Subject: pan-tilt positioner for our watch stations

Hello,

We fit out watch stations for coasts and airfields. Our cameras, rangefinders and small radars have grown too heavy for the positioners we use, so we need a U-shaped servo pan-tilt positioner that carries them between its arms. We expect to take 60 a year in small lots. The stations are hard to reach, so our fitters must be able to change electronics on site.

The payload weighs up to 60 kg, is balanced within 10 mm and has up to 2.5 kg m² about either axis. Its frame is 408 ± 1 mm wide over its removable end plates. Each has a 100 mm spigot 5 mm long, eight M6 screws on a 132 mm circle and one 6 mm pin. It sweeps a radius of 350 mm. Pan must turn without end and tilt through ±90 degrees, both at up to 100 deg/s and 80 deg/s². Presets must come back within 0.01 degrees, and the line of sight must hold within 1 mrad on a swaying mast. Both axes must hold without power. Our stop button must work even when the software has hung.

The mast head takes six M10 on a 330 mm circle, at 45 degree steps, with none at left and right. Please stay within 850 mm wide, 400 deep and 1000 high, and under 60 kg, because two people carry it up. We supply 48 V DC, gigabit Ethernet for the payload and commands over RS-485. The payload needs 24 V at 10 A, Ethernet, RS-422 and six spare cores, with no cable outside. It works outdoors at -40 to +70 °C, sealed to IP66.

It should cost no more than 12,000 euros to build. Our builder is a machine shop with a foundry next door. There is no money for steel moulds or dies, and anything over 600 mm long has to go on the gantry router instead of the mills.

Regards

# The design

**What the payload asks of the axes**

1. *Torque.* 80 deg/s² is 1.40 rad/s².
   - Tilt needs 2.5 × 1.40 = 3.5 N m to accelerate and 60 × 9.81 × 0.010 = 5.9 N m for imbalance, 9.4 N m in all.
   - For pan I add 37 kg of turning structure, taken at the arms' 0.268 m radius: 2.7 kg m². That gives 5.2 × 1.40 = 7.3 N m.
   - Seal drag and wind come on top, so I want at least twice these figures.

2. *Stop load.* At 100 deg/s (1.745 rad/s) the payload holds ½ × 2.5 × 1.745² = 3.8 J. I size the stop for 4.2 J. If that arrives unbraked, with the motor off, I estimate 170 N m on the stop. That sizes the joints; the payload's weight is mild beside it.

**Presets to 0.01 degrees**

3. *Direct drive on both axes.* A gearbox would allow a smaller motor, but one arcminute of backlash is already 0.017 degrees. Frameless ring motors have none, and they are short enough to lie inside an arm.
   - Pan: 200 × 32 mm, 25 N m rated, 60 N m peak, against 7.3 N m.
   - Tilt: 190 × 29 mm, 20 N m rated, 50 N m peak, against 9.4 N m.
   - A 20-bit ring encoder on each axis resolves 360/2²⁰ = 0.0003 degrees.

4. *Brakes.* A direct drive holds nothing without current. Spring-applied ring brakes give 20 N m in pan and 25 N m in tilt, where that is four times the imbalance.

5. *One tilt motor.* A motor in each arm would share the load, but one already has twice the torque needed. The second would add a motor, brake and encoder to the cost. The left hub is a passive hinge that the payload carries round.

**A yoke that fits the mills**

6. *Three castings instead of one U.* A one-piece yoke would be about 700 mm wide, over the 600 mm limit. Each arm is 515 mm long and fits. Both arms are the same piece turned round, so one pattern serves 120 a year. Milled from solid, an arm would start as a 515 × 268 × 141 mm block of 52 kg. Only the 648 mm beam goes on the router.

7. *Hollow A356.* Pockets leave 4 mm walls between thicker ribs, and the insides are the cable ducts. The beam's roof has a 176 mm opening for access, so four 7 mm webs run diagonally from floor to roof and lead the tipping moment into the side walls.

8. *Axis height.* The tilt axis lies 741.5 mm up and the beam's cover tops out at 350 mm. That leaves 391 mm for the 350 mm sweep.

**Two hubs that must act as one shaft**

9. *Fixed right, floating left.* An angular contact pair locates the driven hub. The idle bearing slides 2 mm each way. Frames of 407 to 409 mm take 1 mm of that, so a float of 1 mm would leave nothing for anything else. At -40 °C a steel frame shrinks 408 × 11.6×10⁻⁶ × 60 = 0.28 mm less than the aluminium yoke, and 20 °C between the two make another 408 × 23×10⁻⁶ × 20 = 0.19 mm. That leaves 0.5 mm for the arms' own tolerance. The bearing's seat is 0.1 mm oversize. At -40 °C aluminium closes on steel by 125 × 11.6×10⁻⁶ × 60 = 0.09 mm, so it just stays free. The idle ring has 0.8 mm of play in its arm and is tightened on a mandrel from the driven hub.

10. *One bearing size.* All six are 100 × 125 × 13 mm. This leaves a 72 mm bore in each hub, room for two M12 sockets. In pan, the pair and the upper bearing stand 115.5 mm apart, so the 170 N m stop case loads them with 170/0.1155 = 1.5 kN.

**Running out of travel**

11. *Switches at 92 degrees, polyurethane buffers at 102.* The brake works in between: with the imbalance pulling along, 4.2/(25 − 5.9) = 0.22 rad or 12.6 degrees, so the buffers take the rest. An unbraked stop puts 170/0.085 = 2.0 kN on the finger. The finger is 8 mm thick at the hub and 7 mm beyond, so that its twin on the idle hub clears the bearing retainer over the whole float. Even without the fillets at its root, a 24 × 7 mm section 30 mm inward would see 60,000/672 = 89 MPa, well within the 240 MPa yield of 6061-T6.

**Power and data through turning joints**

12. *Pan.* A 30-circuit slip ring hangs in the hollow shaft. Its power circuits carry 15 A, against 10 A for the payload and 11 A peak for the tilt drive. The RS-485 commands come in on two pins of the six-core socket.

13. *Tilt.* With limited travel, plain leads do. Each payload lead hangs in a free coil, about 0.57 m long, so 90 degrees twist it by some 160 degrees a metre.

14. *Stopping without software.* The stop loop drops a relay that takes 24 V from the brakes and gate drivers. A second path cuts the drives' 48 V. The gyro rides on the idle hub and so measures the payload's own motion.

**Rain and cold**

15. Covers close metal to metal on 2.5 mm silicone O-rings in 2 mm grooves, a 20 % squeeze. Lip seals close the three shafts. The beam's skirt overlaps the pedestal's top ring by 5 mm, with 2.5 mm radial clearance, and keeps jets off the pan seal. A membrane vent equalises pressure.

**Making**

- Pedestal, beam, arms: sand-cast A356, then machined at seats and bores. Patterns are affordable at 60 sets a year; die casting isn't.
- Bearing housings, hubs, flanges, motor parts, round covers: turned 6061. Bores that must run true are cut in one chucking where the piece allows it. The pan shaft is 7075.
- Side covers: milled 6061. Bottom plate and arm covers: laser-cut 2 mm 5052.
- Shims: laser-cut stainless, chosen at assembly so that the screws pinch the bearing rings.
- Bought: motors, bearings, encoders, brakes, slip ring, gyro, switches, seals, sockets, handles.

**Assembly and service**

1. Build the pan unit on the bench. The magnets go in only when the bearing pair holds the hub that guides them.
2. Lower it into the pedestal and fix it with eight M6. Plug in and close the side covers, then the bottom plate.
3. Bolt on the beam.
4. Build, wire and close each arm on the bench, then dowel and bolt it to the beam.
5. Align the idle ring, plug the arms' leads together under the round cover, fit the junction board and close.

On site, a side cover comes off by 100 mm with its board still plugged in. Flat covers open the arm boards, and an arm's leads unplug under the round cover.

**Check against the brief**

- Payload 60 kg, speed and acceleration: met on torque, with 20 N m against 9.4 in tilt and 25 against 7.3 in pan, and on speed, with a back-EMF of about 25/5 × 1.745 = 8.7 V against 48 V. Seal drag and wind are to be tested.
- Travel: met, endless and ±90 degrees.
- Pilots, screws and pins of the frame, and the mast head: met, with 100 mm pilots 6 mm deep, eight M6 and a 6 mm pin on 132 mm, and six M10 holes on 330 mm. The hubs don't part, so the end plates go on first and the frame is lowered between them.
- Frame width 408 ± 1 mm: not shown. If the arms keep within 0.5 mm, 1 + 0.28 + 0.19 + 0.5 = 1.97 mm of the 2 mm float, too close for assumed figures. The tolerance chain has to be worked out for the buyer's frame material, and the float lengthened to suit. The arms' own tolerance and uneven expansion are to be tested.
- Sweep 350 mm: met, 391 mm.
- Size: met, 752 × 360 × 875.5 mm with the yoke square to the pedestal. Turned by 90 degrees, the yoke's 752 mm lie front to back, over the 400 mm. Does that limit apply only to the parked yoke? This stays open until the buyer answers.
- Mass under 60 kg: met by estimate. I aimed at 50 kg; the sum comes to about 52 with cables and paint. Half of 52 kg puts 255 N on a handle rated at 1000 N.
- Presets and 1 mrad: to be tested. This is the weak spot. I estimate the first modes with 60 kg at 19 Hz along the beam and 24 Hz across it, below the 30 Hz I would like, so the loops need notch filters. Thicker castings would cost mass. Before patterns are made, the pointing error has to be worked out from the buyer's mast sway, and the castings stiffened if it exceeds 1 mrad.
- Holding and stopping without power or software: met by layout; stopping distance, a stop against a driving motor and holding in wind are to be tested. A runaway motor adds 50 × 0.1745 = 8.7 J over the last 10 degrees alone, twice what the stop is sized for. A cut-out for overspeed and end of travel that needs no software must be added; the model has none.
- Changing electronics on site: met for the boards. Both servo boards, the power board and the controller lie behind side and arm covers, which open with the payload on. A payload of full sweep leaves only 41 mm above the round cover, so it might have to come off before a controller there could be changed. Nobody should have to lift 60 kg off a mast head for that, so the controller sits in the left arm, and under the round cover lies only a junction board, which has sockets but no circuits. Not shown for the pan encoder's reader, screwed on from below: reach through the hatches has to be worked out. Missed for the slip ring, which comes out only from below, with the unit off the mast. Can the buyer accept that? If not, a way to change it on the mast has to be worked out, which the model doesn't have. The pan unit isn't released before the answer.
- Payload supply and data: met by rating in mild weather, with 12 A sockets for 10 A. Ratings fall with heat, so the derating of sockets, slip ring and converter has to be checked before they are ordered. No cable shows if the payload leads its own through its pilots. Heat at +70 °C is to be tested.
- IP66 and -40 to +70 °C: to be tested.
- 12,000 euros: not costed; the parts list has to be priced before release. One arm pattern, one hub design, one bearing size, one servo board design for both axes and a single tilt motor serve it. Aligning the idle ring costs labour on every unit.

design.py (build123d, millimetres) builds the pieces and their assembly, and ends with product, the parts list, where each made piece names the folder of its shop programs. Its other words: bodies: what moves as one, the first standing still; joins: how the copies of a body hold; joints: a tree, each at 0 in the pose drawn; holds_by: the pair that keeps a setting, or hand, or load; stops: copies that meet at the end of a range; cables: drawn only; order: each copy with the way it comes from, and how far; show: about six seconds of the product at work; stands: false if it is held, hung or bolted down; mounted: what a wall, door or bench holds; carries: the load of its use; yearly: how many are made in a year; spec: the ratings, loads, sizes and flows of such a product; drives: what moves each axis; tools: tool points with their payload. Part 1 of 4:

FILE: design.py
"""U-shaped servo pan-tilt positioner: direct drive on both axes, endless pan, 60 kg payload."""
import math
from dataclasses import dataclass, replace
from functools import cache

from build123d import *


# ---------------------------------------------------------------- envelope and axes
DEPTH, WIDTH, HEIGHT = 360, 752, 875.5
DRUM_R = 134
TILT_Z = HEIGHT - DRUM_R
ARM_X = 268  # middle of each column
HUB_X = 204  # payload faces
TILT_RANGE = 90  # the controller's
TRIP_ANGLE, STOP_ANGLE = 92, 102  # limit switches and cushioned stops, with the brake's stopping way between them

# ---------------------------------------------------------------- screws, fits, seals
PITCH = {3: 0.5, 4: 0.7, 5: 0.8, 6: 1, 8: 1.25}
TAP_DRILL = {3: 2.5, 4: 3.3, 5: 4.2, 6: 5, 8: 6.8}
CLEARANCE, WIDE_CLEARANCE = {3: 3.4, 4: 4.5, 5: 5.5, 6: 6.6, 8: 9, 10: 11}, {5: 5.8}  # ISO 273, medium and coarse
COUNTERBORE = {3: 7, 4: 8, 5: 10, 6: 11, 8: 15, 10: 22}
CAP_HEAD = {3: (5.5, 2.5), 4: (7, 3), 5: (8.5, 4), 6: (10, 5), 8: (13, 6)}  # ISO 4762: head, key
BUTTON_HEAD = {3: (5.7, 1.65, 2), 4: (7.6, 2.2, 2.5), 5: (9.5, 2.75, 3), 8: (14, 4.4, 5)}  # ISO 7380: head, height, key
COUNTERSINK = 2.24  # ISO 10642: head over thread
DRILL_POINT = 140
LEAD_IN = 0.5
TURNED_PLAY, MILLED_PLAY, SLIDE_PLAY = 0.05, 0.1, 0.02  # off a pilot's diameter
DOWEL_PRESS = 0.02  # undersize reamer, in the piece that keeps the dowel
SLOT_FLOAT, SLOT_PLAY = 1, 0.05  # a dowel beside a close pilot stands in a radial slot, this much longer and wider
CORD, GROOVE_W, GROOVE_H = 2.5, 3.3, 2  # O-rings, squeezed 20 %, fitted with fluorinated grease
PRY_W, PRY_H, PRY_IN = 12, 2.5, 6  # notches for a screwdriver under the covers that a radial O-ring holds
BOND_GAP = 0.1  # on the diameter, for the stators' adhesive
SEAL_PRESS, LIP_PRESS = 0.4, 1  # lip seals: over their bore, under their shaft

# ---------------------------------------------------------------- pedestal
FOOT_T, FOOT_PCD = 13, 330
OCTAGON, OCTAGON_H, OCTAGON_R = 290, 234, 20
PEDESTAL_H, SHOULDER = 254, 252
WALL, PANEL_DEPTH = 4, 3.5  # cast walls under the panels
RIB_WALL = WALL + PANEL_DEPTH
PANEL_W, CORNER_PANEL_W, PANEL_H, PANEL_Z = 97, 86, 95, (81, 183)
FACETS = (45, 90, 135, 225, 270, 315)
RIB_ANGLES, RIB_W, RIB_H = (67.5, 112.5, 247.5, 292.5), 10, 68
BOX_X, BOX_W, BOX_H = 169, 140, 235
HATCH_Z, HATCH_W, HATCH_H, HATCH_RIM = 124, 108, 196, 12.5  # openings in the boxes
DECK_T, DECK_BORE, DECK_PCD, DECK_BOSS = 10, 210, 224, 18
SUMP_D, SUMP_DEPTH, SUMP_BORE, SUMP_PCD, SUMP_LEDGE, SUMP_BOSS = 266, 5, 230, 252, 12, 12  # seat of the bottom plate
BOTTOM_D, BOTTOM_T, BOTTOM_SEAL = 264, 2, 236
COVER_H, COVER_T, COVER_SKIN, COVER_EAR, COVER_NOTCH = 220, 12, 3, 5, 12
COVER_SCREWS = [(x, y) for x in (-64, 64) for y in (-102, -34, 34, 102)]
COVER_POCKET, COVER_SEAL = (104, 192, 10), (114, 202, 15)  # width, height, corner
SOCKET_HOLE, SOCKET_Y, SOCKET_PITCH = 16.2, -81, 36  # M12 sockets, IEC 61076-2
SUPPLY_HOLE, VENT_HOLE = 20.2, 12.2
EARTH_R, EARTH_ANGLE, EARTH_Z, EARTH_T, EARTH_W = 100, 210, 15, 9, 14  # tongue for two earth screws, each with that width

# ---------------------------------------------------------------- beam, heights from its underside
BEAM_Z, BEAM_L, BEAM_W, BEAM_H = 282, 648, 236, 60
END_W, END_X, END_BLEND, END_R = 252, 195, 10, 25
PAD_H, PAD_T, RAMP_X, PAD_X = 79, 10, 201, 220
PAD_BOSS, PAD_BOSS_W = 15, 13
RAMP_POCKET, RAMP_POCKET_Y = (20, 96, 6.5), 54
SKIRT_D, SKIRT_BORE, SKIRT_DROP, SKIRT_TOP = 250, 241, 24, 9
BEAM_POCKET, BEAM_POCKET_PITCH, BEAM_POCKET_Z, BEAM_POCKET_DEPTH = (60, 47), 77, 30, 7
END_POCKET, END_POCKET_X, END_POCKET_Z = (58, 51), 267, 34
FLOOR_Z, FLOOR_T, FLOOR_D, FLOOR_STEP = 2, 9, 190, 4  # seat on the pan flange
WEB_T, WEB_R, WEB_ANGLE, WEB_BLEND = 7, 92, 45, 3  # four webs from floor to roof lead the pan flange's moment into the side walls
FULL_FLOOR_ARC = 106  # under each pair of webs the floor keeps its thickness out to the side wall
BEAM_EARTH = (0, 68)  # the yoke's earth screw
LID_D, LID_T, LID_SEAT, LID_BORE, LID_PCD, LID_SPIGOT = 202, 6, 62, 176, 189, 9
HANDLE_X, HANDLE_Z, HANDLE_SPAN, HANDLE_H, HANDLE_BAR, HANDLE_FOOT = 259, 44, 100, 48, (16, 25), 12
HANDLE_BOSS_D, HANDLE_BOSS = 22, 2

# ---------------------------------------------------------------- arm, from the tilt axis in the middle of the column
SOLE_Z = BEAM_Z + PAD_H - TILT_Z
SOLE_W, SOLE_L, SOLE_T = 96, 244, 12
BOLT_X, BOLT_PITCH, BOLT_SEAT = 38, 56, (17, 20)
DOWEL_Y, DOWEL_SLOT, DOWEL_DEPTH = 100, (8, 6.05), 6.5  # one dowel in a hole, one in a slot
SOLE_WAY, SOLE_SEAL = (36, 140, 10), (50, 154, 17)  # cable way and its O-ring
COLUMN_W, COLUMN_L, COLUMN_R = 60, 212, 8
COLUMN_POCKET, COLUMN_POCKET_Z, COLUMN_POCKET_PITCH = (28, 70), -226, 83
FLUTE_W, FLUTE_R = 44, 153  # the long grooves end on a circle round the drum
GUSSET_W, GUSSET_H, GUSSET_X = 11, 78, 46
DRUM_IN, DRUM_OUT, DRUM_CHAMFER, DRUM_BLEND = -57, 63, 12, 13
FLARE_R, FLARE_SUNK, FOOT_BLEND = 80, 3, 4  # the column's front and back sweep into the drum
BAND_X, BAND_W, BAND_DROP = 6, 64, 15
RING_D, RING_T, RING_X, RING_PCD = 236, 12, 209, 204
RING_PILOT, RING_WALL, RING_BOSS = 180, 10, 15.5
SPIGOT_D, SPIGOT_LAND, SPIGOT_NOSE, SPIGOT_BORE, SPIGOT_L, SPIGOT_LEAD = 244, 11.5, 232, 221, 21, 1.5
CAP_D, CAP_SCREW_Z, CAP_SEAL_Z, CAP_SKIN = 252, 6.5, 15, 2.5
CAP_H = WIDTH / 2 - ARM_X - DRUM_OUT
CAP_DISH, CAP_CROWN, CAP_R = 11, 90, 26
DOOR_Z, DOOR_SCREW_Y, DOOR_SCREW_PITCH = -230, 91, 42
DOOR_WAY, DOOR, DOOR_T = (160, 106, 10), (194, 140, 12), 2
DOOR_SEAT_X, DOOR_FRAME, DOOR_BOSS, DOOR_SEAL = 28.5, 4.5, 11.5, (168, 114, 14)
DOOR_SIDE_SCREWS = [(side * DOOR_SCREW_Y, k * DOOR_SCREW_PITCH) for side in (-1, 1) for k in (-1, 0, 1)]
DOOR_END_SCREWS = [(k * BOLT_PITCH, side * (DOOR[1] / 2 - 7)) for side in (-1, 1) for k in (-1, 0, 1)]
DOOR_SCREWS = DOOR_SIDE_SCREWS + DOOR_END_SCREWS

# ---------------------------------------------------------------- boards
BOARD, BOARD_T, BOARD_HOLES = (124, 76), 1.6, (112, 62)
ARM_BOARD_Z, ARM_BOARD_X = -238, -20.5
COVER_BOARD_X, COVER_BOARD_Y = 12, 22  # off the middle of the hatch, which leaves room for the plugs along one edge
JUNCTION, JUNCTION_PCD = (110, 100), 103  # sockets and tracks only: under the round cover the payload is in the way of changing circuits
STANDOFF, STUD = 15, 6
BRICK, BRICK_X, BRICK_GAP, BRICK_ROWS, BRICK_PITCH = (58, 37, 13), -22, 2, 50.8, 7.62  # DOSA quarter brick, under the power board
# keyed sockets: the edge that each looks to and its place along that edge, or the place where it stands on the board's face
SERVO_PLUGS = dict(motor=("top", 24), encoder=("top", -4), halls=("top", -26), brake=("top", -44), supply=("right", -12),
                   bus=("face", (-42, -31)), front=("face", (-56, 20)), back=("face", (-56, 10)))
POWER_PLUGS = dict(tilt=("top", 42), pan=("top", 24), logic=("top", 3), bus=("top", -17), payload=("top", -41), supply=("face", (54, -15)), stop=("face", (56, 14)))
CONTROLLER_PLUGS = dict(gyro=("top", 22), bus=("face", (42, -31)))
JUNCTION_PLUGS = dict(tilt=("right", -22), ring=("left", 22), payload=("left", 0), controller=("left", -20))
PLUG_L, PLUG_H = 8, 10  # how far a mated plug stands out from an edge, and from the face

# ---------------------------------------------------------------- bearings and what clamps them
JOURNAL, BEARING_D, BEARING_W, BALL = 100, 125, 13, 7  # 71820 and 61820
INNER_LAND, OUTER_LAND = 110, 118
BOSS_D, BOSS_PCD, BOSS_SPIGOT = 148, 137, 3.5
SHAFT_BORE, SHAFT_PCD, SHAFT_PILOT, SHAFT_DOWEL_ANGLE = 72, 86, 4.5, 30
SEAL_W, SEAL_SECTION = 12, 10
RETAINER_D, RETAINER_T = 174, 6
POST_PCD, POST_D, POST_L = 160, 10, 15  # spacers on the retainer: they carry the pan brake, and guard the idle hub's leads
SHIM_T = 0.5  # nominal; each clamping shim is chosen 0.03 under the gap measured, so that the screws pinch the rings;
# the pan shaft's 0.05 under, as the hot shaft outgrows its three steel rings
NOSE_L, ENCODER_W, ENCODER_D, ENCODER_GAP, ENCODER_BORE = 12, 10, 120, 0.5, 64
ENCODER_PCD, ENCODER_SHOULDER, LAND_L = 110, 116, 2  # each ring is screwed to a shoulder; in pan a land holds that off the bearing's outer ring
READER, READER_R, READER_SCREWS, PAN_READER_ANGLE, TILT_READER_ANGLE = (22, 35, 14), 76, 26, 90, 180
BRAKE_L, BRAKE_PLATE, BRAKE_DISC, BRAKE_AIR = 20, 4, 4, 0.15  # both brakes

# ---------------------------------------------------------------- pan drive
PAN_MOTOR = dict(outside=200, gap=172, bore=160, stack=32)
WINDING, AIR_GAP, MAGNET_OVER = 7.5, 0.6, 2
SEAT_D, SEAT_L, SEAT_FLANGE_D, SEAT_FLANGE_T, SEAT_BORE, SEAT_PCD, SEAT_LEDGE = 206, 104, 236, 4, 174, 186, 9
SEAT_PLAY = 0.08  # H7/f7
STATOR_Z = 196
LOWER_SEAT_Z, LOWER_SEAT_T = PEDESTAL_H - SEAT_L, 5
PAIR_TOP = LOWER_SEAT_Z - LOWER_SEAT_T
PAIR_Z = PAIR_TOP - 2 * BEARING_W
PAN_RETAINER_Z = PAIR_Z - BOSS_SPIGOT
TOP_RING_Z, TOP_RING_T, TOP_BOSS_D, TOP_SPIGOT = PEDESTAL_H + SEAT_FLANGE_T, 5, 146, 6
TOP_BEARING_Z, HEAD_D, HEAD_PCD, HEAD_BORE, HEAD_SEAL = 241, 120, 100, 88, 110
SHAFT_TOP = 274
ROTOR_HUB_WEB, ROTOR_GUIDE = 50, 16  # the seat runs on past the rotor, and centres it before its magnets reach the stator
KEY, KEY_Z, KEY_SEAT, KEY_WAY = (25, 6), 168, 3.5, 2.8  # DIN 6885 A
FLANGE_D, FLANGE_PILOT, FLANGE_PCD, FLANGE_SEAL, FLANGE_BORE, FLANGE_LIP = 184, 120, 160, 174, 82, 9.5
FLANGE_T = BEAM_Z + FLOOR_Z - SHAFT_TOP
LEAD_SLOT, LEAD_R, GROMMET_HEAD, GROMMET_L = (17, 10), 80.5, (1.25, 1.5), 7.5  # the slots pass the motors' MR30 and six-way PH plugs
SLIP_RING_D, SLIP_RING_NECK, SLIP_RING_PCD = 56, 22, 38
PAN_BRAKE_Z, PAN_BRAKE_D, PAN_BRAKE_BORE = PAN_RETAINER_Z - RETAINER_T - POST_L, 140, 102
BUSH_EYE, BUSH_D, BUSH_LIP = 14, 18, 2  # rubber bush of the slip ring's anchor
ANCHOR_Z, ANCHOR_T, ANCHOR_PCD, ANCHOR_PIN = PAN_BRAKE_Z - BRAKE_L - BUSH_LIP - 1.5, 1, 44, (0, -60)
COUPLER, COUPLER_R, COUPLER_Z, CLIP_R = (15, 70), 70, 301.5, 108  # in-line plugs on the beam's floor, under the round cover
COUPLER_ANGLES = dict(drive=30, power=0, cores=-30, ethernet=180)

# ---------------------------------------------------------------- tilt drive
HUB_D, HUB_T, HUB_PCD, HUB_WEB, HUB_SOCKETS = 150, 17, 132, (3, 7), 36
HUB_PIN = 6  # H7, at the top with the payload level: the payload's two pins clock the hubs to it and to each other
PILOT_BORE, PILOT_D, PILOT_L = 100, 113, 6  # payload pilot, H7
PILOT_PRESS, PILOT_SHRINK = 0.09, 0.04  # the ring's interference, and by how much that closes its bore
KIDNEY_W, KIDNEY_ARC, KIDNEY_DEPTH = 19, 20, 8
PAIR_X = 227
PAIR_END = PAIR_X + 2 * BEARING_W
BOSS_END = PAIR_END + BOSS_SPIGOT
TILT_MOTOR = dict(outside=190, gap=162, bore=150, stack=29)
STATOR_X = 272
BRAKE_X, BRAKE_D, BRAKE_PCD, BRAKE_LEAD_ANGLE = 310, 186, 170, 168  # in the cup, behind the windings
CUP_END = BRAKE_X + BRAKE_L
CUP_D, CUP_L, CUP_FLOOR, CUP_RIM_D, CUP_RIM_T, CUP_PCD, CUP_FLAT, CUP_NOTCH = 196, CUP_END - BOSS_END, 5, 210, 12, 200, 99, (8, 10)
MOTOR_LID_T, MOTOR_LID_BORE, MOTOR_LID_SPIGOT = 9, 140, 3
CARRIER_L, CARRIER_BORE, CARRIER_PCD = BRAKE_X + BRAKE_PLATE - PAIR_END, 134, 142
STUB_X, STUB_FLANGE, STUB_BORE, STUB_WEB = PAIR_END + CARRIER_L + BRAKE_DISC, 5, 102, 14
FINGER_X = CUP_END + MOTOR_LID_T + NOSE_L
FINGER_T, FINGER_W, FINGER_R, FINGER_ROOT = 8, 24, 96, 20
FINGER_STEP = 1  # off the finger's back, which clears the idle side's retainer over the whole float
BUFFER_R, BUFFER_CORE, BUFFER_D, BUFFER_L = 85, 18, 40, 20  # about 6 of squeeze take the 4.2 J of 60 kg at full speed
BUFFER_ANGLE = round(STOP_ANGLE + math.degrees(math.asin((FINGER_W + BUFFER_D) / 2 / BUFFER_R)), 1)
SWITCH, SWITCH_R, SWITCH_SCREWS = (26, 10, 11), 82, 16
SWITCH_ANGLE = round(TRIP_ANGLE + math.degrees(math.asin((FINGER_W + SWITCH[1]) / 2 / SWITCH_R)), 1)  # it trips as the finger comes over the edge of its face
# the idle side's single bearing slides both ways; its seat is still free at -40 C, when it has shrunk by 0.09
FLOAT, FLOAT_PLAY = 2, 0.1
ALIGN_PLAY = 0.8  # off the idle ring's pilot: it is tightened on a mandrel from the driven hub
IDLE_SEAL, IDLE_BOSS_END = 186, PAIR_X + BEARING_W + FLOAT + BOSS_SPIGOT
GYRO, GYRO_X, GYRO_SCREWS = (26, 44, 22), -38, 34
TIE_X, TIE_R = ARM_X + DRUM_OUT + 5, CUP_FLAT + 6  # where the cables that twist are tied down
TIE_Y = dict(power=9, cores=-9, ethernet=3, serial=-8, gyro=22)
# between tie and hub each lead hangs free in a coil about the axis, which leaves it under 180 degrees of twist a metre
COIL_X, COIL_END, COIL_STEP = 296, 322, 30
PAYLOAD_COIL, GYRO_COIL = dict(radius=40, arc=450, eye=4), dict(radius=55, arc=330, eye=10)


# ================================================================ features that several pieces share
def polar(radius, angle):
    return radius * math.cos(math.radians(angle)), radius * math.sin(math.radians(angle))


def circle_of(diameter, count, start=0):
    return [polar(diameter / 2, start + k * 360 / count) for k in range(count)]


def turned_by(angle, points):
    return [tuple(Vector(p).rotate(Axis.Z, angle))[:2] for p in points]


def corners_of(width, height, x=0, y=0):
    return [(x + i * width / 2, y + j * height / 2) for i, j in ((-1, -1), (1, -1), (1, 1), (-1, 1))]


def facing(origin, normal, x_dir):
    return Plane(origin=origin, x_dir=x_dir, z_dir=normal)


def on(plane, points):
    return tuple(plane.location * Pos(*point) for point in points)


def above(z, points):
    return tuple(Pos(x, y, z) for x, y in points)


def below(z, points):
    return tuple(Pos(x, y, z) * Rot(180, 0, 0) for x, y in points)


def half_section(points):
    """A sketch to revolve about Z, from (radius, height) corners."""
    with BuildSketch(Plane.XZ) as sketch:
        with BuildLine():
            Polyline(*points, close=True)
        make_face()
    return sketch.sketch


@dataclass(frozen=True)
class Holes:
    """Like holes. kind: tap, clear, wide or sunk for a screw of that size; ream or plain for that diameter.
    Each place is a mouth, its z pointing out of the metal. sink is the depth of a counterbore."""
    kind: str
    size: float
    places: tuple
    depth: float
    through: bool = True
    sink: float = 0

    @property
    def diameter(self):
        return {"clear": CLEARANCE, "sunk": CLEARANCE, "wide": WIDE_CLEARANCE}.get(self.kind, {}).get(self.size, self.size)

    @property
    def pilot(self):
        return TAP_DRILL[self.size] if self.kind == "tap" else round(self.size) - 0.1 if self.kind == "ream" else self.diameter

    @property
    def pilot_depth(self):
        return self.depth + (2 * PITCH[self.size] if self.kind == "tap" else 1)

    @property
    def seats(self):
        return [place * Pos(0, 0, -self.sink) for place in self.places]

    def cutter(self):
        r, mouth = self.diameter / 2, [(self.diameter / 2, 1)]
        if self.sink:
            mouth = [(COUNTERBORE[self.size] / 2, 1), (COUNTERBORE[self.size] / 2, -self.sink), (r, -self.sink)]
        if self.kind == "sunk":
            head = COUNTERSINK * self.size / 2
            mouth = [(head + 1, 1), (r, r - head)]
        end = [(r, -self.depth - 0.5), (0, -self.depth - 0.5)]
        if not self.through:
            point = self.pilot / 2 / math.tan(math.radians(DRILL_POINT / 2))
            end = [(r, -self.depth), (self.pilot / 2, -self.depth), (self.pilot / 2, -self.pilot_depth), (0, -self.pilot_depth - point)]
        with BuildPart() as cutter:
            revolve(half_section([(0, 1), *mouth, *end]), Axis.Z)
        return cutter.part


def drill(*groups):
    for holes in groups:
        cutter = holes.cutter()
        with Locations(*holes.places):
            add(cutter, mode=Mode.SUBTRACT)


def leave_bosses(holes, diameter, height):
    """Hollows in a core, for the bosses that keep these holes blind."""
    with Locations(*holes.places):
        Cone(diameter / 2, diameter / 2 + 2, height, align=(Align.CENTER, Align.CENTER, Align.MAX), mode=Mode.SUBTRACT)


@dataclass(frozen=True)
class Turned:
    """A stepped ring about Z. Outside and inside list (diameter, height up to which it runs) from start on.
    groove is an O-ring groove in the outside, (diameter, lower flank); relief a recess in the bore, (diameter, from, to).
    Every outer corner has a lead-in."""
    start: float
    outside: tuple
    inside: tuple
    groove: tuple = None
    relief: tuple = None

    def section(self):
        def chain(steps):
            lows = [self.start, *(z for _, z in steps)]
            return [(d / 2, z) for (d, high), low in zip(steps, lows) for z in (low, high)]

        corners, points = chain(self.outside) + chain(self.inside)[::-1], []
        for before, here, after in zip(corners[-1:] + corners, corners, corners[1:] + corners[:1]):
            a, b = Vector(before) - Vector(here), Vector(after) - Vector(here)
            if b.cross(a).Z > 0 and here[0] > 0:
                size = min(LEAD_IN, a.length / 2.5, b.length / 2.5)
                points += [tuple(Vector(here) + way.normalized() * size)[:2] for way in (a, b)]
            else:
                points.append(here)
        return half_section(points)


def turn(shape):
    revolve(shape.section(), Axis.Z)
    if shape.groove:
        r, z = shape.groove[0] / 2, shape.groove[1]
        revolve(half_section([(r - GROOVE_H, z), (r + 0.2, z), (r + 0.2, z + GROOVE_W), (r - GROOVE_H, z + GROOVE_W)]), Axis.Z, mode=Mode.SUBTRACT)
    if shape.relief:
        d, low, high = shape.relief
        revolve(half_section([(0, low), (d / 2, low), (d / 2, high), (0, high)]), Axis.Z, mode=Mode.SUBTRACT)


@cache
def panel(width, height, depth, slope=35, corner=7):
    """A cast pocket under the XY plane, with sloping sides and a rounded floor."""
    more = math.tan(math.radians(slope))
    with BuildPart() as pocket:
        with BuildSketch(Plane.XY.offset(1)):
            RectangleRounded(width + 2 * more, height + 2 * more, corner + more)
        extrude(amount=-depth - 1, taper=slope)
        fillet(pocket.edges().group_by(Axis.Z)[0], 3)
    return pocket.part


def rims(part, planes):
    """The edges round the pockets in the faces that lie in these planes."""
    return [edge for face in part.faces().filter_by(GeomType.PLANE) for plane in planes
            if face.normal_at().dot(plane.z_dir) > 0.999 and abs(plane.to_local_coords(face.center()).Z) < 0.01
            for wire in face.inner_wires() for edge in wire.edges()]


def seal_track(plane, width, height, corner):
    with BuildSketch(plane) as track:
        RectangleRounded(width + GROOVE_W, height + GROOVE_W, corner + GROOVE_W / 2)
        RectangleRounded(width - GROOVE_W, height - GROOVE_W, corner - GROOVE_W / 2, mode=Mode.SUBTRACT)
    return track.sketch


def round_track(plane, bore):
    """The groove in a face for an O-ring of that bore."""
    with BuildSketch(plane) as track:
        Circle((bore + CORD + GROOVE_W) / 2)
        Circle((bore + CORD - GROOVE_W) / 2, mode=Mode.SUBTRACT)
    return track.sketch


def notches(z, radius, angles, width):
    """Round-ended notches from that radius outward."""
    with BuildSketch(Plane.XY.offset(z)) as sketch:
        with Locations(*[Rot(0, 0, angle) * Pos(radius + width, 0) for angle in angles]):
            SlotOverall(2 * width, width)
    return sketch.sketch


def radial_slot(z, at, dowel):
    """For a dowel that sets the angle and leaves the centre to a pilot."""
    with BuildSketch(Plane.XY.offset(z)) as sketch:
        with Locations(at):
            SlotOverall(dowel + SLOT_FLOAT, dowel + SLOT_PLAY, rotation=math.degrees(math.atan2(at[1], at[0])))
    return sketch.sketch


def lead_slots(seats):
    with BuildSketch() as sketch:
        with Locations(*seats):
            SlotOverall(*LEAD_SLOT)
    return sketch.sketch


def octagon(across, z):
    with BuildSketch(Plane.XY.offset(z)) as sketch:
        RegularPolygon(across / 2, 8, major_radius=False, rotation=22.5)
        fillet(sketch.vertices(), OCTAGON_R)
    return sketch.sketch


# ================================================================ pedestal
HATCHES = [facing((side * BOX_X, 0, HATCH_Z), (side, 0, 0), (0, side, 0)) for side in (1, -1)]
DECK_SCREWS, SUMP_SCREWS = circle_of(DECK_PCD, 8, 22.5), circle_of(SUMP_PCD, 12, 15)
PEDESTAL_HOLES = dict(
    foot=Holes("clear", 10, above(FOOT_T, [polar(FOOT_PCD / 2, a) for a in FACETS]), FOOT_T),
    deck=Holes("tap", 6, above(PEDESTAL_H, DECK_SCREWS), 12.5, through=False),
    sump=Holes("tap", 4, below(SUMP_DEPTH, SUMP_SCREWS), 7.2, through=False),
    earth=Holes("tap", 5, below(EARTH_Z, turned_by(EARTH_ANGLE, [(EARTH_R, side * EARTH_W / 2) for side in (1, -1)])), EARTH_T, sink=0.5),  # their seats stay bare
    right=Holes("tap", 4, on(HATCHES[0], COVER_SCREWS), 8.5, through=False),
    left=Holes("tap", 4, on(HATCHES[1], COVER_SCREWS), 8.5, through=False))


@cache
def pedestal_body():
    facets = [facing((*polar(OCTAGON / 2, a), 0), (*polar(1, a), 0), (*polar(1, a + 90), 0)) for a in FACETS]
    with BuildPart() as rib:
        with BuildSketch(Plane.XZ):
            Polygon((OCTAGON / 2 + 4, FOOT_T - 2), (DEPTH / 2 - 1, FOOT_T - 2), (OCTAGON / 2 + 9, RIB_H), (OCTAGON / 2 + 4, RIB_H), align=None)
        extrude(amount=RIB_W / 2, both=True)
        fillet(rib.edges().sort_by(SortBy.LENGTH)[-2:], 3)
    with BuildPart() as boxes:
        with Locations((0, 0, FOOT_T)):
            Box(2 * BOX_X, BOX_W, BOX_H - FOOT_T, align=(Align.CENTER, Align.CENTER, Align.MIN))
        fillet(boxes.edges().filter_by(Axis.X).group_by(Axis.Z)[-1], 4)
    with BuildPart() as body:
        with BuildSketch():
            Circle(DEPTH / 2)
        extrude(amount=FOOT_T)
        extrude(octagon(OCTAGON, FOOT_T), amount=OCTAGON_H - FOOT_T)
        fillet([e for e in body.edges().group_by(Axis.Z)[2] if e.length < DEPTH], 4)
        loft([octagon(OCTAGON, OCTAGON_H).face(), octagon(SHOULDER, PEDESTAL_H).face()], ruled=True)
        Box(2 * BOX_X, 2 * DEPTH, 3 * PEDESTAL_H, mode=Mode.INTERSECT)
        for angle, facet in zip(FACETS, facets):
            with Locations(*on(facet, [(0, z) for z in PANEL_Z])):
                add(panel(CORNER_PANEL_W if angle % 90 else PANEL_W, PANEL_H, PANEL_DEPTH), mode=Mode.SUBTRACT)
        fillet(rims(body.part, facets), 2)
        add(boxes.part)
        with Locations(*[Rot(0, 0, a) for a in RIB_ANGLES]):
            add(rib.part)
    return body.part


@cache
def pedestal_room():
    """The cored inside."""
    inside, roof = OCTAGON - 2 * RIB_WALL, PEDESTAL_H - DECK_T
    with BuildPart() as boxes:
        with Locations((0, 0, HATCH_Z + 1)):
            Box(2 * (BOX_X - HATCH_RIM), BOX_W - 2 * WALL - 1, HATCH_H + 12)
        fillet(boxes.edges(), 4)
    with BuildPart() as room:
        extrude(octagon(inside, SUMP_LEDGE), amount=OCTAGON_H - 1 - SUMP_LEDGE)
        fillet(room.edges().group_by(Axis.Z)[0], 3)
        loft([octagon(inside, OCTAGON_H - 1).face(), octagon(inside - 20, roof).face()], ruled=True)
        with BuildSketch(Plane.YZ):
            with Locations((0, HATCH_Z)):
                RectangleRounded(HATCH_W, HATCH_H, 12)
        extrude(amount=BOX_X + 10, both=True)
        add(boxes.part)
        with BuildSketch(Plane.XY.offset(-10)):
            Circle(SUMP_BORE / 2)
        extrude(amount=30)
        leave_bosses(PEDESTAL_HOLES["deck"], 15, DECK_BOSS)
        leave_bosses(PEDESTAL_HOLES["sump"], 10, SUMP_BOSS)
        with BuildSketch(Plane.XZ.rotated((0, 0, EARTH_ANGLE))):
            tip, root, top = EARTH_R - EARTH_W / 2, SUMP_BORE / 2 + 3, EARTH_Z + EARTH_T
            Polygon((tip, EARTH_Z), (root - 3, EARTH_Z), (root + 1, SUMP_LEDGE - 1), (root + EARTH_W, SUMP_LEDGE - 1), (root + 4, top), (tip, top), align=None)
        extrude(amount=EARTH_W, both=True, mode=Mode.SUBTRACT)
    return room.part


def make_pedestal():
    with BuildPart() as pedestal:
        add(pedestal_body())
        add(pedestal_room(), mode=Mode.SUBTRACT)
        revolve(half_section([(0, PEDESTAL_H - DECK_BOSS - 1), (DECK_BORE / 2, PEDESTAL_H - DECK_BOSS - 1), (DECK_BORE / 2, PEDESTAL_H - 1),
                              (DECK_BORE / 2 + 1, PEDESTAL_H), (0, PEDESTAL_H)]), Axis.Z, mode=Mode.SUBTRACT)
        with BuildSketch():
            Circle(SUMP_D / 2)
        extrude(amount=SUMP_DEPTH, mode=Mode.SUBTRACT)
        extrude(round_track(Plane.XY.offset(SUMP_DEPTH), BOTTOM_SEAL), amount=GROOVE_H, mode=Mode.SUBTRACT)
        drill(*PEDESTAL_HOLES.values())
    return pedestal.part


COVER_BOARD = corners_of(*BOARD_HOLES[::-1], COVER_BOARD_X, COVER_BOARD_Y)
COVER_SOCKETS = [(k * SOCKET_PITCH, SOCKET_Y) for k in (1, 0, -1)]  # supply, Ethernet, six cores
COVER_HOLES = dict(
    ears=Holes("clear", 4, above(COVER_EAR, COVER_SCREWS), COVER_EAR),
    board=Holes("clear", 3, above(COVER_T, COVER_BOARD), COVER_SKIN))
CONNECTOR_COVER_HOLES = dict(
    COVER_HOLES,
    supply=Holes("plain", SUPPLY_HOLE, above(COVER_T, COVER_SOCKETS[:1]), COVER_SKIN),
    sockets=Holes("plain", SOCKET_HOLE, above(COVER_T, COVER_SOCKETS[1:]), COVER_SKIN))
DRIVE_COVER_HOLES = dict(COVER_HOLES, vent=Holes("plain", VENT_HOLE, above(COVER_T, COVER_SOCKETS[1:2]), COVER_SKIN))
COVER_R = 4


def side_cover(holes):
    with BuildPart() as cover:
        with BuildSketch():
            RectangleRounded(BOX_W, COVER_H, COVER_R)
        extrude(amount=COVER_T)
        chamfer(cover.edges().group_by(Axis.Z)[-1], 1)
        with BuildSketch(Plane.XY.offset(COVER_EAR)):  # notches for the screw heads
            with Locations(*[(x + math.copysign(COVER_NOTCH / 2, x), y) for x, y in COVER_SCREWS]):
                SlotCenterToCenter(COVER_NOTCH, COVER_NOTCH)
        extrude(amount=COVER_T, mode=Mode.SUBTRACT)
        with BuildSketch():
            RectangleRounded(*COVER_POCKET)
        extrude(amount=COVER_T - COVER_SKIN, mode=Mode.SUBTRACT)
        extrude(seal_track(Plane.XY, *COVER_SEAL), amount=GROOVE_H, mode=Mode.SUBTRACT)
        drill(*holes.values())
    return cover.part


def make_connector_cover():
    return side_cover(CONNECTOR_COVER_HOLES)


def make_drive_cover():
    return side_cover(DRIVE_COVER_HOLES)


def make_bottom_plate():
    with BuildPart() as plate:
        with BuildSketch():
            Circle(BOTTOM_D / 2)
            with Locations(*SUMP_SCREWS):
                Circle(CLEARANCE[4] / 2, mode=Mode.SUBTRACT)
        extrude(amount=BOTTOM_T)
    return plate.part


# ================================================================ beam
BOLTS = [(x, k * BOLT_PITCH) for x in (-BOLT_X, BOLT_X) for k in range(-2, 3)]
DOWELS = [(0, -DOWEL_Y), (0, DOWEL_Y)]
FLANGE_SCREWS, LID_SCREWS = circle_of(FLANGE_PCD, 12, 15), circle_of(LID_PCD, 8)
HANDLE_FACES = [facing((0, side * END_W / 2, 0), (0, side, 0), (-side, 0, 0)) for side in (-1, 1)]
HANDLE_FEET = [(side * HANDLE_X + k * HANDLE_SPAN / 2, HANDLE_Z) for side in (-1, 1) for k in (-1, 1)]
RAMP_POCKETS = corners_of(2 * (PAD_X - 4) - RAMP_POCKET[0], 2 * RAMP_POCKET_Y)
on_pads = lambda points: [(side * ARM_X + x, y) for side in (1, -1) for x, y in points]
BEAM_HOLES = dict(
    flange=Holes("clear", 8, above(FLOOR_Z + FLOOR_T, FLANGE_SCREWS), FLOOR_T, sink=0.5),
    earth=Holes("tap", 5, above(FLOOR_Z + FLOOR_T, [BEAM_EARTH]), FLOOR_T, sink=0.5),  # its seat stays bare
    lid=Holes("tap", 4, above(LID_SEAT, LID_SCREWS), 8, through=False),
    arms=Holes("tap", 6, above(PAD_H, on_pads(BOLTS)), 9.5, through=False),
    dowels=Holes("ream", 6 - DOWEL_PRESS, above(PAD_H, on_pads(DOWELS)), 6, through=False),
    front=Holes("tap", 6, on(HANDLE_FACES[0].offset(HANDLE_BOSS), HANDLE_FEET), 10, through=False),
    back=Holes("tap", 6, on(HANDLE_FACES[1].offset(HANDLE_BOSS), HANDLE_FEET), 10, through=False))


def mirrored(points):
    return [*points, *[(-x, y) for x, y in points[::-1]]]


@cache
def beam_body():
    end, waist = BEAM_L / 2, END_X - END_BLEND
    middles = [facing((0, side * BEAM_W / 2, 0), (0, side, 0), (-side, 0, 0)) for side in (-1, 1)]
    with BuildPart() as body:
        with BuildSketch(Plane.XZ) as side_view:
            Polygon(*mirrored([(end + 0.4, 0), (end - 1, PAD_H), (PAD_X, PAD_H), (RAMP_X, BEAM_H)]), align=None)
            fillet(side_view.vertices().group_by(Axis.Y)[0], END_R)
            fillet(side_view.vertices().filter_by(lambda v: abs(abs(v.X) - RAMP_X) < 0.01), 5)
            fillet(side_view.vertices().filter_by(lambda v: v.Y > PAD_H - 0.01), 3)
        extrude(amount=END_W, both=True)
        with BuildSketch() as plan:
            front = mirrored([(-BEAM_L, END_W / 2), (-END_X, END_W / 2), (-waist, BEAM_W / 2)])
            Polygon(*[(x, -y) for x, y in front], *front[::-1], align=None)
            fillet(plan.vertices().filter_by(lambda v: abs(v.X) < end), 10)
        extrude(amount=2 * PAD_H, both=True, mode=Mode.INTERSECT)
        fillet([e for e in body.edges() if e.bounding_box().size.Y < END_W / 2 and e.bounding_box().size.X > 0.01], 2.5)
        with Locations(*[place for face in middles for place in on(face, [(k * BEAM_POCKET_PITCH, BEAM_POCKET_Z) for k in range(-2, 3)])]):
            add(panel(*BEAM_POCKET, BEAM_POCKET_DEPTH, 12), mode=Mode.SUBTRACT)
        with Locations(*[place for face in HANDLE_FACES for place in on(face, [(k * END_POCKET_X, END_POCKET_Z) for k in (-1, 1)])]):
            add(panel(*END_POCKET, BEAM_POCKET_DEPTH, 12), mode=Mode.SUBTRACT)
        fillet(rims(body.part, middles + HANDLE_FACES), 1.5)
        with BuildSketch(*HANDLE_FACES):
            with Locations(*HANDLE_FEET):
                Circle(HANDLE_BOSS_D / 2)
        extrude(amount=HANDLE_BOSS)
        r = SKIRT_D / 2
        revolve(half_section([(0, -SKIRT_DROP), (r - 0.6, -SKIRT_DROP), (r, SKIRT_TOP - 1), (r - 1, SKIRT_TOP), (0, SKIRT_TOP)]), Axis.Z)
        revolve(half_section([(0, BEAM_H - 1), (LID_D / 2 + 2, BEAM_H - 1), (LID_D / 2, LID_SEAT), (0, LID_SEAT)]), Axis.Z)
    return body.part


@cache
def beam_room():
    """The cored inside."""
    end, roof, thin = BEAM_L / 2 - WALL - 1, BEAM_H - WALL, WALL + BEAM_POCKET_DEPTH
    with BuildPart() as ends:
        Box(END_POCKET[0] + 10, END_W - 2 * thin, BEAM_H - 2 * WALL - 2)
        fillet(ends.edges(), 3)
    with BuildPart() as between_bolts:
        Box(2 * (BOLT_X - 10), END_W - 2 * thin, 2 * (PAD_H - PAD_T - BEAM_H + 5))
        fillet(between_bolts.edges(), 3)
    with BuildPart() as room:
        with BuildSketch(Plane.XZ) as side_view:
            Polygon(*mirrored([(end, WALL), (end, PAD_H - PAD_T), (PAD_X + 2, PAD_H - PAD_T), (PAD_X + 1, roof)]), align=None)
            fillet(side_view.vertices().group_by(Axis.Y)[0], END_R - WALL)
            fillet(side_view.vertices().filter_by(lambda v: v.Y > roof - 0.01), 3.5)
        extrude(amount=BEAM_W / 2 - thin, both=True)
        fillet(room.edges().group_by(Axis.Y)[0] + room.edges().group_by(Axis.Y)[-1], 3)
        with Locations(*[(x, y, BEAM_H / 2) for x, y in ((-END_POCKET_X, 0), (END_POCKET_X, 0))]):
            add(ends.part)
        with Locations(*above(BEAM_H - 5, on_pads([(0, 0)]))):
            add(between_bolts.part)
        with BuildSketch(Plane.XY.offset(PAD_H - PAD_T - 5)):
            with Locations(*on_pads([(0, 0)])):
                RectangleRounded(*SOLE_WAY)
        extrude(amount=PAD_T + 15)
        with BuildSketch(Plane.XY.offset(PAD_H - PAD_BOSS)):  # lugs on the walls keep the holes for the arms' bolts and dowels blind
            with Locations(*on_pads([(x + math.copysign(PAD_BOSS_W, x), y) for x, y in BOLTS if abs(y) < 2 * BOLT_PITCH])):
                SlotCenterToCenter(2 * PAD_BOSS_W, PAD_BOSS_W)
            with Locations(*on_pads([(x, y + math.copysign(PAD_BOSS_W, y)) for x, y in DOWELS])):
                SlotCenterToCenter(2 * PAD_BOSS_W, PAD_BOSS_W, rotation=90)
        extrude(amount=PAD_BOSS, mode=Mode.SUBTRACT)
        floor, r = FLOOR_Z + FLOOR_T, FLOOR_D / 2
        revolve(half_section([(0, 0), (SKIRT_D / 2 + 8, 0), (SKIRT_D / 2, floor - FLOOR_STEP), (r, floor - FLOOR_STEP), (r - 5, floor), (0, floor)]), Axis.Z, mode=Mode.SUBTRACT)
        revolve(half_section([(0, LID_SEAT - 13), (LID_D / 2 - 1, LID_SEAT - 13), (LID_D / 2 + 4, BEAM_H), (0, BEAM_H)]), Axis.Z, mode=Mode.SUBTRACT)
        full_floor = half_section([(FLANGE_PCD / 2, 0), (SKIRT_D / 2 + 8, 0), (SKIRT_D / 2, floor), (FLANGE_PCD / 2, floor)])
        for middle in (90, 270):
            revolve(Rot(0, 0, middle - FULL_FLOOR_ARC / 2) * full_floor, Axis.Z, FULL_FLOOR_ARC, mode=Mode.SUBTRACT)
        with BuildSketch():
            with Locations(*[Rot(0, 0, half + side * WEB_ANGLE) * Pos(WEB_R + BEAM_W / 4, 0) for half in (0, 180) for side in (1, -1)]):
                SlotOverall(BEAM_W / 2, WEB_T)
        extrude(amount=BEAM_H, mode=Mode.SUBTRACT)
        _, on_floor, under_rim, _ = room.edges(Select.NEW).filter_by(Plane.XY).group_by(Axis.Z)
        fillet(on_floor + under_rim, WEB_BLEND)
        r = SKIRT_BORE / 2
        revolve(half_section([(0, -SKIRT_DROP - 10), (r, -SKIRT_DROP - 10), (r, FLOOR_Z - 3), (r - 3, FLOOR_Z), (0, FLOOR_Z)]), Axis.Z)
    return room.part


def make_beam():
    floor = FLOOR_Z + FLOOR_T
    with BuildPart() as beam:
        add(beam_body())
        add(beam_room(), mode=Mode.SUBTRACT)
        r = LID_BORE / 2
        revolve(half_section([(0, LID_SEAT - 14), (r, LID_SEAT - 14), (r, LID_SEAT - 1), (r + 1, LID_SEAT), (0, LID_SEAT)]), Axis.Z, mode=Mode.SUBTRACT)
        r = FLANGE_PILOT / 2
        revolve(half_section([(0, FLOOR_Z), (r + 1, FLOOR_Z), (r, FLOOR_Z + 1), (r, floor), (0, floor)]), Axis.Z, mode=Mode.SUBTRACT)
        with BuildSketch(Plane.XY.offset(BEAM_H + 1)):  # pockets in the ramps leave three ribs
            with Locations(*RAMP_POCKETS):
                RectangleRounded(*RAMP_POCKET)
        extrude(amount=PAD_H, mode=Mode.SUBTRACT)
        for x, y in on_pads([(0, 0)]):
            extrude(seal_track(Plane((x, y, PAD_H)), *SOLE_SEAL), amount=-GROOVE_H, mode=Mode.SUBTRACT)
        drill(*BEAM_HOLES.values())
    return beam.part


BEAM_COVER = Turned(-LID_SPIGOT, ((LID_BORE - MILLED_PLAY, 0), (LID_D, LID_T)), ((LID_BORE - 10, LID_T - 2.5), (0, LID_T)), groove=(LID_BORE - MILLED_PLAY, -6.5))
BEAM_COVER_HOLES = dict(rim=Holes("clear", 4, above(LID_T, LID_SCREWS), LID_T, sink=2))
BEAM_COVER_NOTCHES = notches(0, LID_D / 2 - PRY_IN, (22.5, 202.5), PRY_W)


def make_beam_cover():
    with BuildPart() as cover:
        turn(BEAM_COVER)
        extrude(BEAM_COVER_NOTCHES, amount=PRY_H, mode=Mode.SUBTRACT)
        drill(*BEAM_COVER_HOLES.values())
    return cover.part


# ================================================================ arm
RING_SEAT = RING_X + RING_T - ARM_X
RING_SCREWS = circle_of(RING_PCD, 8)
DOOR_FACE = facing((DOOR_SEAT_X, 0, DOOR_Z), (1, 0, 0), (0, 1, 0))
FLUTE_FLOOR = facing((PANEL_DEPTH - COLUMN_W / 2, 0, ARM_BOARD_Z), (-1, 0, 0), (0, -1, 0))
ARM_BOARD_PAD = 14
across = lambda x: facing((x, 0, 0), (1, 0, 0), (0, 0, 1))  # square to the tilt axis, its x upward
radial = lambda r, z: tuple(facing((*polar(r, a), z), (*polar(1, a), 0), (0, 0, 1)).location for a in range(0, 360, 30))
ARM_HOLES = dict(
    ring=Holes("tap", 5, tuple(across(RING_SEAT).location * place for place in below(0, RING_SCREWS)), 10.8, through=False),
    cap=Holes("tap", 4, tuple(across(DRUM_OUT).location * place for place in radial(SPIGOT_D / 2, CAP_SCREW_Z)), 7.2, through=False),
    door=Holes("tap", 4, on(DOOR_FACE, DOOR_SCREWS), 7.2, through=False),
    board=Holes("clear", 3, on(FLUTE_FLOOR, corners_of(*BOARD_HOLES)), ARM_BOARD_X - FLUTE_FLOOR.origin.X, sink=0.5),
    bolts=Holes("clear", 6, above(SOLE_Z + SOLE_T, BOLTS), SOLE_T),
    dowel=Holes("ream", 6, below(SOLE_Z, DOWELS[:1]), DOWEL_DEPTH, through=False))
SLOT_PLACE = facing((*DOWELS[1], SOLE_Z), (0, 0, 1), (0, 1, 0))


@cache
def drum_band():
    """The recess over the top of the drum."""
    with BuildPart() as band:
        with Locations(facing((BAND_X, -DRUM_R, 0), (0, -1, 0), (1, 0, 0)).location, facing((BAND_X, DRUM_R, 0), (0, 1, 0), (1, 0, 0)).location):
            add(panel(BAND_W, 2 * BAND_DROP, PANEL_DEPTH, 45, 9))
        split(bisect_by=Plane.XY, keep=Keep.BOTTOM)
        revolve(band.faces().group_by(Axis.Z)[-1].sort_by(Axis.Y)[-1], Axis.X, 180)
    return band.part

@cache
def arm_body():
    top, half = SOLE_Z + SOLE_T, COLUMN_W / 2
    fronts = [facing((0, side * COLUMN_L / 2, COLUMN_POCKET_Z), (0, side, 0), (-side, 0, 0)) for side in (-1, 1)]
    inner = facing((-half - 1, 0, 0), (-1, 0, 0), (0, -1, 0))
    with BuildPart() as flutes:
        with BuildSketch(inner) as outline:
            with Locations(*[(k * BOLT_PITCH, SOLE_Z) for k in (-1, 0, 1)]):
                Rectangle(FLUTE_W + 1, -SOLE_Z, align=(Align.CENTER, Align.MIN))
            Circle(FLUTE_R, mode=Mode.SUBTRACT)
            fillet(outline.vertices().filter_by(lambda v: v.Y > top), 8)
        extrude(amount=-PANEL_DEPTH - 1, taper=25)
        fillet(flutes.edges().group_by(Axis.X)[-1], 3)
    with BuildPart() as gusset:
        with BuildSketch(Plane.YZ.offset(half - PANEL_DEPTH - 1)):
            with Locations((0, top + GUSSET_H / 2)):
                Rectangle(GUSSET_W + 0.5, GUSSET_H + 8)
        extrude(amount=GUSSET_X - half + 8, taper=3)
        split(bisect_by=facing((GUSSET_X, 0, top), (GUSSET_H, 0, GUSSET_X - half), (0, 1, 0)), keep=Keep.BOTTOM)
        fillet(gusset.edges().sort_by(SortBy.LENGTH)[-2:], 2.5)
    with BuildPart() as sole:
        with BuildSketch(Plane.XZ):
            Polygon(*mirrored([(SOLE_W / 2, SOLE_Z), (SOLE_W / 2, top + 0.5), (half - 6, top + 1)]), align=None)
        extrude(amount=SOLE_L / 2, both=True)
        fillet(sole.edges().filter_by(Axis.Z), 7)
    with BuildPart() as column:
        with BuildSketch(Plane.YZ):
            centre = COLUMN_L / 2 + FLARE_R
            foot = -math.sqrt((DRUM_R - FLARE_SUNK + FLARE_R) ** 2 - centre ** 2)
            head = Vector(centre, foot).normalized() * (DRUM_R - FLARE_SUNK)
            with BuildLine():
                Polyline((0, top - 1), (COLUMN_L / 2, top - 1), (COLUMN_L / 2, foot))
                TangentArc((COLUMN_L / 2, foot), head, tangent=(0, 1))
                Line(head, (0, 0))
                mirror(about=Plane.YZ)
            make_face()
        extrude(amount=half, both=True)
        fillet(column.edges().filter_by(Axis.Z) + column.edges().filter_by(GeomType.CIRCLE), COLUMN_R)
        with BuildSketch(Plane.XY.offset(top - 1)):
            RectangleRounded(COLUMN_W + 3 * FOOT_BLEND, COLUMN_L + 3 * FOOT_BLEND, COLUMN_R)
        extrude(amount=1)
        fillet(column.faces().filter_by(Plane.XY).sort_by(Axis.Z)[1].inner_wires()[0].edges(), FOOT_BLEND)
    with BuildPart() as body:
        with BuildSketch() as drum:
            end, land, nose, r = DRUM_OUT + SPIGOT_L, DRUM_OUT + SPIGOT_LAND, SPIGOT_NOSE / 2, SPIGOT_D / 2
            spigot = [(end, 0), (end, nose - SPIGOT_LEAD), (end - SPIGOT_LEAD, nose), (land, nose), (land, r - LEAD_IN), (land - LEAD_IN, r), (DRUM_OUT, r)]
            Polygon((DRUM_IN, 0), *spigot, (DRUM_OUT, DRUM_R - 7), (DRUM_OUT - 8, DRUM_R), (DRUM_IN + DRUM_CHAMFER, DRUM_R), (DRUM_IN, DRUM_R - DRUM_CHAMFER - 1), align=None)
            fillet(drum.vertices().group_by(Axis.Y)[-1], 6)
        revolve(axis=Axis.X)
        add(column.part)
        fillet([e for e in body.edges(Select.NEW) if e.center().Z > -DRUM_R - 1], DRUM_BLEND)
        add(drum_band(), mode=Mode.SUBTRACT)
        with Locations(*[place for face in fronts for place in on(face, [(0, k * COLUMN_POCKET_PITCH) for k in (-1, 0, 1)])]):
            add(panel(*COLUMN_POCKET, PANEL_DEPTH, corner=9), mode=Mode.SUBTRACT)
        fillet(rims(body.part, fronts), 2)
        add(flutes.part, mode=Mode.SUBTRACT)
        add(sole.part)
        with Locations(*[Rot(0, 0, a) * Pos(0, k * BOLT_PITCH) for a in (0, 180) for k in (-1.5, -0.5, 0.5, 1.5)]):
            add(gusset.part)
    return body.part


@cache
def arm_room():
    """The cored inside."""
    low, high, r = RIB_WALL - COLUMN_W / 2, COLUMN_W / 2 - WALL, DRUM_R - WALL
    with BuildPart() as frame:
        with BuildSketch(DOOR_FACE):
            RectangleRounded(DOOR[0] + 12, DOOR[1] + 12, DOOR[2] + 6)
        extrude(amount=-DOOR_FRAME, taper=25)
    with BuildPart() as column:
        with BuildSketch(Plane.XY.offset(SOLE_Z + SOLE_T + 1)):
            with Locations(((low + high) / 2, 0)):
                Rectangle(high - low, COLUMN_L - 2 * RIB_WALL)
        extrude(amount=-SOLE_Z - 70)
        fillet(column.edges(), 4)
        add(frame.part, mode=Mode.SUBTRACT)
        with Locations(*on(facing((low, 0, ARM_BOARD_Z), (1, 0, 0), (0, 1, 0)), corners_of(*BOARD_HOLES))):
            Cone(ARM_BOARD_PAD / 2 + 2, ARM_BOARD_PAD / 2, 2 * (ARM_BOARD_X - low), mode=Mode.SUBTRACT)
    with BuildPart() as room:
        with BuildSketch() as drum:
            wall, end = RING_SEAT + RING_WALL, DRUM_OUT + SPIGOT_L + 10
            Polygon((wall, 0), (end, 0), (end, SPIGOT_BORE / 2), (DRUM_OUT + 2, SPIGOT_BORE / 2), (DRUM_OUT - 4, r - 8), (DRUM_OUT - 11, r),
                    (RING_SEAT + 5, r), (RING_SEAT + 5, RING_D / 2 - 2), (wall, RING_D / 2 - 8), align=None)
            fillet(drum.vertices().group_by(Axis.Y)[-1], 4)
        revolve(axis=Axis.X)
        with BuildSketch(Plane.XY.rotated((-9, 0, 0))):  # the wall follows the recess
            Polygon(*[(BAND_X + x, y) for x, y in mirrored([(BAND_W / 2 + 4, r + 1), (BAND_W / 2 - 1, r - PANEL_DEPTH)])], align=None)
        revolve(axis=Axis.X, revolution_arc=198, mode=Mode.SUBTRACT)
        add(column.part)
        with BuildSketch(Plane.XY.offset(SOLE_Z - 10)):
            RectangleRounded(*SOLE_WAY)
        extrude(amount=SOLE_T + 20)
        with BuildSketch(DOOR_FACE.offset(-DOOR_FRAME - 5)):
            RectangleRounded(*DOOR_WAY)
        extrude(amount=DOOR_FRAME + 17)
        leave_bosses(ARM_HOLES["ring"], 11, RING_BOSS)
        leave_bosses(replace(ARM_HOLES["door"], places=on(DOOR_FACE, DOOR_END_SCREWS)), 9, DOOR_BOSS)
        with BuildSketch(DOOR_FACE):  # lugs on the front and back walls
            with Locations(*[(x + math.copysign(5, x), y) for x, y in DOOR_SIDE_SCREWS]):
                SlotCenterToCenter(10, 11)
        extrude(amount=-DOOR_BOSS, mode=Mode.SUBTRACT)
    return room.part


def make_arm():
    with BuildPart() as arm:
        add(arm_body())
        add(arm_room(), mode=Mode.SUBTRACT)
        with BuildSketch():  # seat and pilot of the hub ring
            r, wall = RING_PILOT / 2, RING_SEAT + RING_WALL + 1
            Polygon((DRUM_IN - 1, 0), (wall, 0), (wall, r), (RING_SEAT + 1, r), (RING_SEAT, r + 1), (RING_SEAT, RING_D / 2 + 0.5), (DRUM_IN - 1, RING_D / 2 + 0.5), align=None)
        revolve(axis=Axis.X, mode=Mode.SUBTRACT)
        with BuildSketch(DOOR_FACE):
            RectangleRounded(DOOR[0] + 2, DOOR[1] + 2, DOOR[2] + 1)
        extrude(amount=5, mode=Mode.SUBTRACT)
        extrude(seal_track(DOOR_FACE, *DOOR_SEAL), amount=-GROOVE_H, mode=Mode.SUBTRACT)
        with BuildSketch(SLOT_PLACE):
            SlotOverall(*DOWEL_SLOT)
        extrude(amount=DOWEL_DEPTH, mode=Mode.SUBTRACT)
        with BuildSketch(Plane.YZ.offset(SOLE_W / 2 + 1), Plane.YZ.offset(BOLT_SEAT[0] - SOLE_W / 2)):  # flat seats for the bolt heads
            with Locations(*[(y, SOLE_Z + SOLE_T + 10) for x, y in BOLTS if x > 0]):
                RectangleRounded(BOLT_SEAT[1], 20, 4)
        extrude(amount=-BOLT_SEAT[0] - 1, mode=Mode.SUBTRACT)
        drill(*ARM_HOLES.values())
    return arm.part


def make_arm_cover():
    with BuildPart() as cover:
        with BuildSketch():
            RectangleRounded(*DOOR)
            with Locations(*DOOR_SCREWS):
                Circle(CLEARANCE[4] / 2, mode=Mode.SUBTRACT)
        extrude(amount=DOOR_T)
    return cover.part


CAP_BORE, CAP_SEAL_BORE = SPIGOT_D + MILLED_PLAY, SPIGOT_NOSE + MILLED_PLAY
DRUM_COVER_HOLES = dict(skirt=Holes("sunk", 4, radial(CAP_D / 2, CAP_SCREW_Z), (CAP_D - CAP_BORE) / 2))
DRUM_COVER_NOTCHES = notches(0, CAP_BORE / 2 - PRY_IN, (15, 195), PRY_W)


def drum_cover_section():
    r, bore, seal, step, rim, crown = CAP_D / 2, CAP_BORE / 2, CAP_SEAL_BORE / 2, SPIGOT_LAND + 0.5, CAP_H - CAP_DISH, CAP_CROWN / 2
    ceiling = CAP_H - CAP_SKIN - CAP_DISH * (seal - crown) / (r - crown)
    with BuildSketch(Plane.XZ) as section:
        Polygon((bore + 1, 0), (r - LEAD_IN, 0), (r, LEAD_IN), (r, rim), (crown, CAP_H), (0, CAP_H), (0, CAP_H - CAP_SKIN), (crown, CAP_H - CAP_SKIN),
                (seal, ceiling), (seal, step + 1), (seal + 1, step), (bore, step), (bore, 1), align=None)
        at = lambda x, y: section.vertices().sort_by_distance((x, y, 0))[0]
        fillet(at(r, rim), CAP_R)
        fillet(at(seal, ceiling), CAP_R / 2)
        fillet([at(crown, CAP_H), at(crown, CAP_H - CAP_SKIN)], 200)
    return section.sketch


def make_drum_cover():
    r, z = CAP_SEAL_BORE / 2, CAP_SEAL_Z
    with BuildPart() as cover:
        revolve(drum_cover_section(), Axis.Z)
        revolve(half_section([(r - 1, z), (r + GROOVE_H, z), (r + GROOVE_H, z + GROOVE_W), (r - 1, z + GROOVE_W)]), Axis.Z, mode=Mode.SUBTRACT)
        extrude(DRUM_COVER_NOTCHES, amount=PRY_H, mode=Mode.SUBTRACT)
        drill(*DRUM_COVER_HOLES.values())
    return cover.part


# ================================================================ tilt units; z runs outward along the axis, x is up
BOSS_SCREWS, SHAFT_SCREWS = circle_of(BOSS_PCD, 6), circle_of(SHAFT_PCD, 6)
SHAFT_DOWEL = [polar(SHAFT_PCD / 2, SHAFT_DOWEL_ANGLE)]
SHAFT_DOWEL_SLOT = radial_slot(0, SHAFT_DOWEL[0], 5)
SPINDLE, SPINDLE_L = JOURNAL - SLIDE_PLAY, 2 * BEARING_W - SHIM_T  # g6

RING_BACK = RING_X + RING_T
BOSS_L = BOSS_END - SHIM_T - RING_BACK
HUB_RING = Turned(-RING_T,
                  ((RING_D, 0), (RING_PILOT - MILLED_PLAY, 10), (BOSS_D, BOSS_L)),
                  ((HUB_D + 2 * SEAL_SECTION, SEAL_W - RING_T), (HUB_D + 4, 3), (OUTER_LAND, PAIR_X - RING_BACK), (BEARING_D, BOSS_L)),
                  groove=(RING_PILOT - MILLED_PLAY, 4))
HUB_RING_HOLES = dict(
    arm=Holes("clear", 5, below(-RING_T, RING_SCREWS), RING_T, sink=5.5),
    boss=Holes("tap", 5, above(BOSS_L, BOSS_SCREWS), 12.5, through=False))


def kidneys():
    with BuildSketch(Plane.XY.offset(-RING_T)) as pockets:
        for k in range(len(RING_SCREWS)):
            with BuildLine(mode=Mode.PRIVATE) as arc:
                CenterArc((0, 0), RING_PCD / 2, (k + 0.5) * 360 / len(RING_SCREWS) - KIDNEY_ARC / 2, KIDNEY_ARC)
            SlotArc(arc.edge(), KIDNEY_W)
    return pockets.sketch


def make_hub_ring():
    with BuildPart() as ring:
        turn(HUB_RING)
        extrude(kidneys(), amount=KIDNEY_DEPTH, dir=(0, 0, 1), mode=Mode.SUBTRACT)
        drill(*HUB_RING_HOLES.values())
    return ring.part


IDLE_BOSS_L = IDLE_BOSS_END - RING_BACK
IDLE_RING = Turned(-RING_T,
                   ((RING_D, 0), (RING_PILOT - ALIGN_PLAY, 9), (BOSS_D, IDLE_BOSS_L)),
                   ((HUB_D + 2 * SEAL_SECTION, SEAL_W - RING_T), (HUB_D + 4, 2.5), (OUTER_LAND, PAIR_X - FLOAT - RING_BACK), (BEARING_D + FLOAT_PLAY, IDLE_BOSS_L)))
IDLE_RING_HOLES = dict(
    arm=replace(HUB_RING_HOLES["arm"], kind="wide"),
    boss=replace(HUB_RING_HOLES["boss"], places=above(IDLE_BOSS_L, BOSS_SCREWS)))


def make_idle_ring():
    with BuildPart() as ring:
        turn(IDLE_RING)
        extrude(kidneys(), amount=KIDNEY_DEPTH, dir=(0, 0, 1), mode=Mode.SUBTRACT)
        extrude(round_track(Plane.XY, IDLE_SEAL), amount=-GROOVE_H, mode=Mode.SUBTRACT)
        drill(*IDLE_RING_HOLES.values())
    return ring.part


SLEEVE_BORE = JOURNAL + MILLED_PLAY  # the bearings fix the shafts' size
IDLE_SPACER = Turned(0, ((INNER_LAND, BEARING_W),), ((SLEEVE_BORE, BEARING_W),))


def make_idle_spacer():
    with BuildPart() as spacer:
        turn(IDLE_SPACER)
    return spacer.part


HUB_FACE = HUB_X - PAIR_X
HUB = Turned(HUB_FACE,
             ((HUB_D, HUB_FACE + HUB_T), (INNER_LAND, 0), (SPINDLE, SPINDLE_L)),
             ((PILOT_D, HUB_FACE + PILOT_L), (PILOT_BORE - 2, HUB_FACE + 16), (SHAFT_BORE, HUB_WEB[0]), (0, HUB_WEB[1]), (SHAFT_BORE, SPINDLE_L)))
HUB_SOCKET_PLACES = circle_of(HUB_SOCKETS, 2)
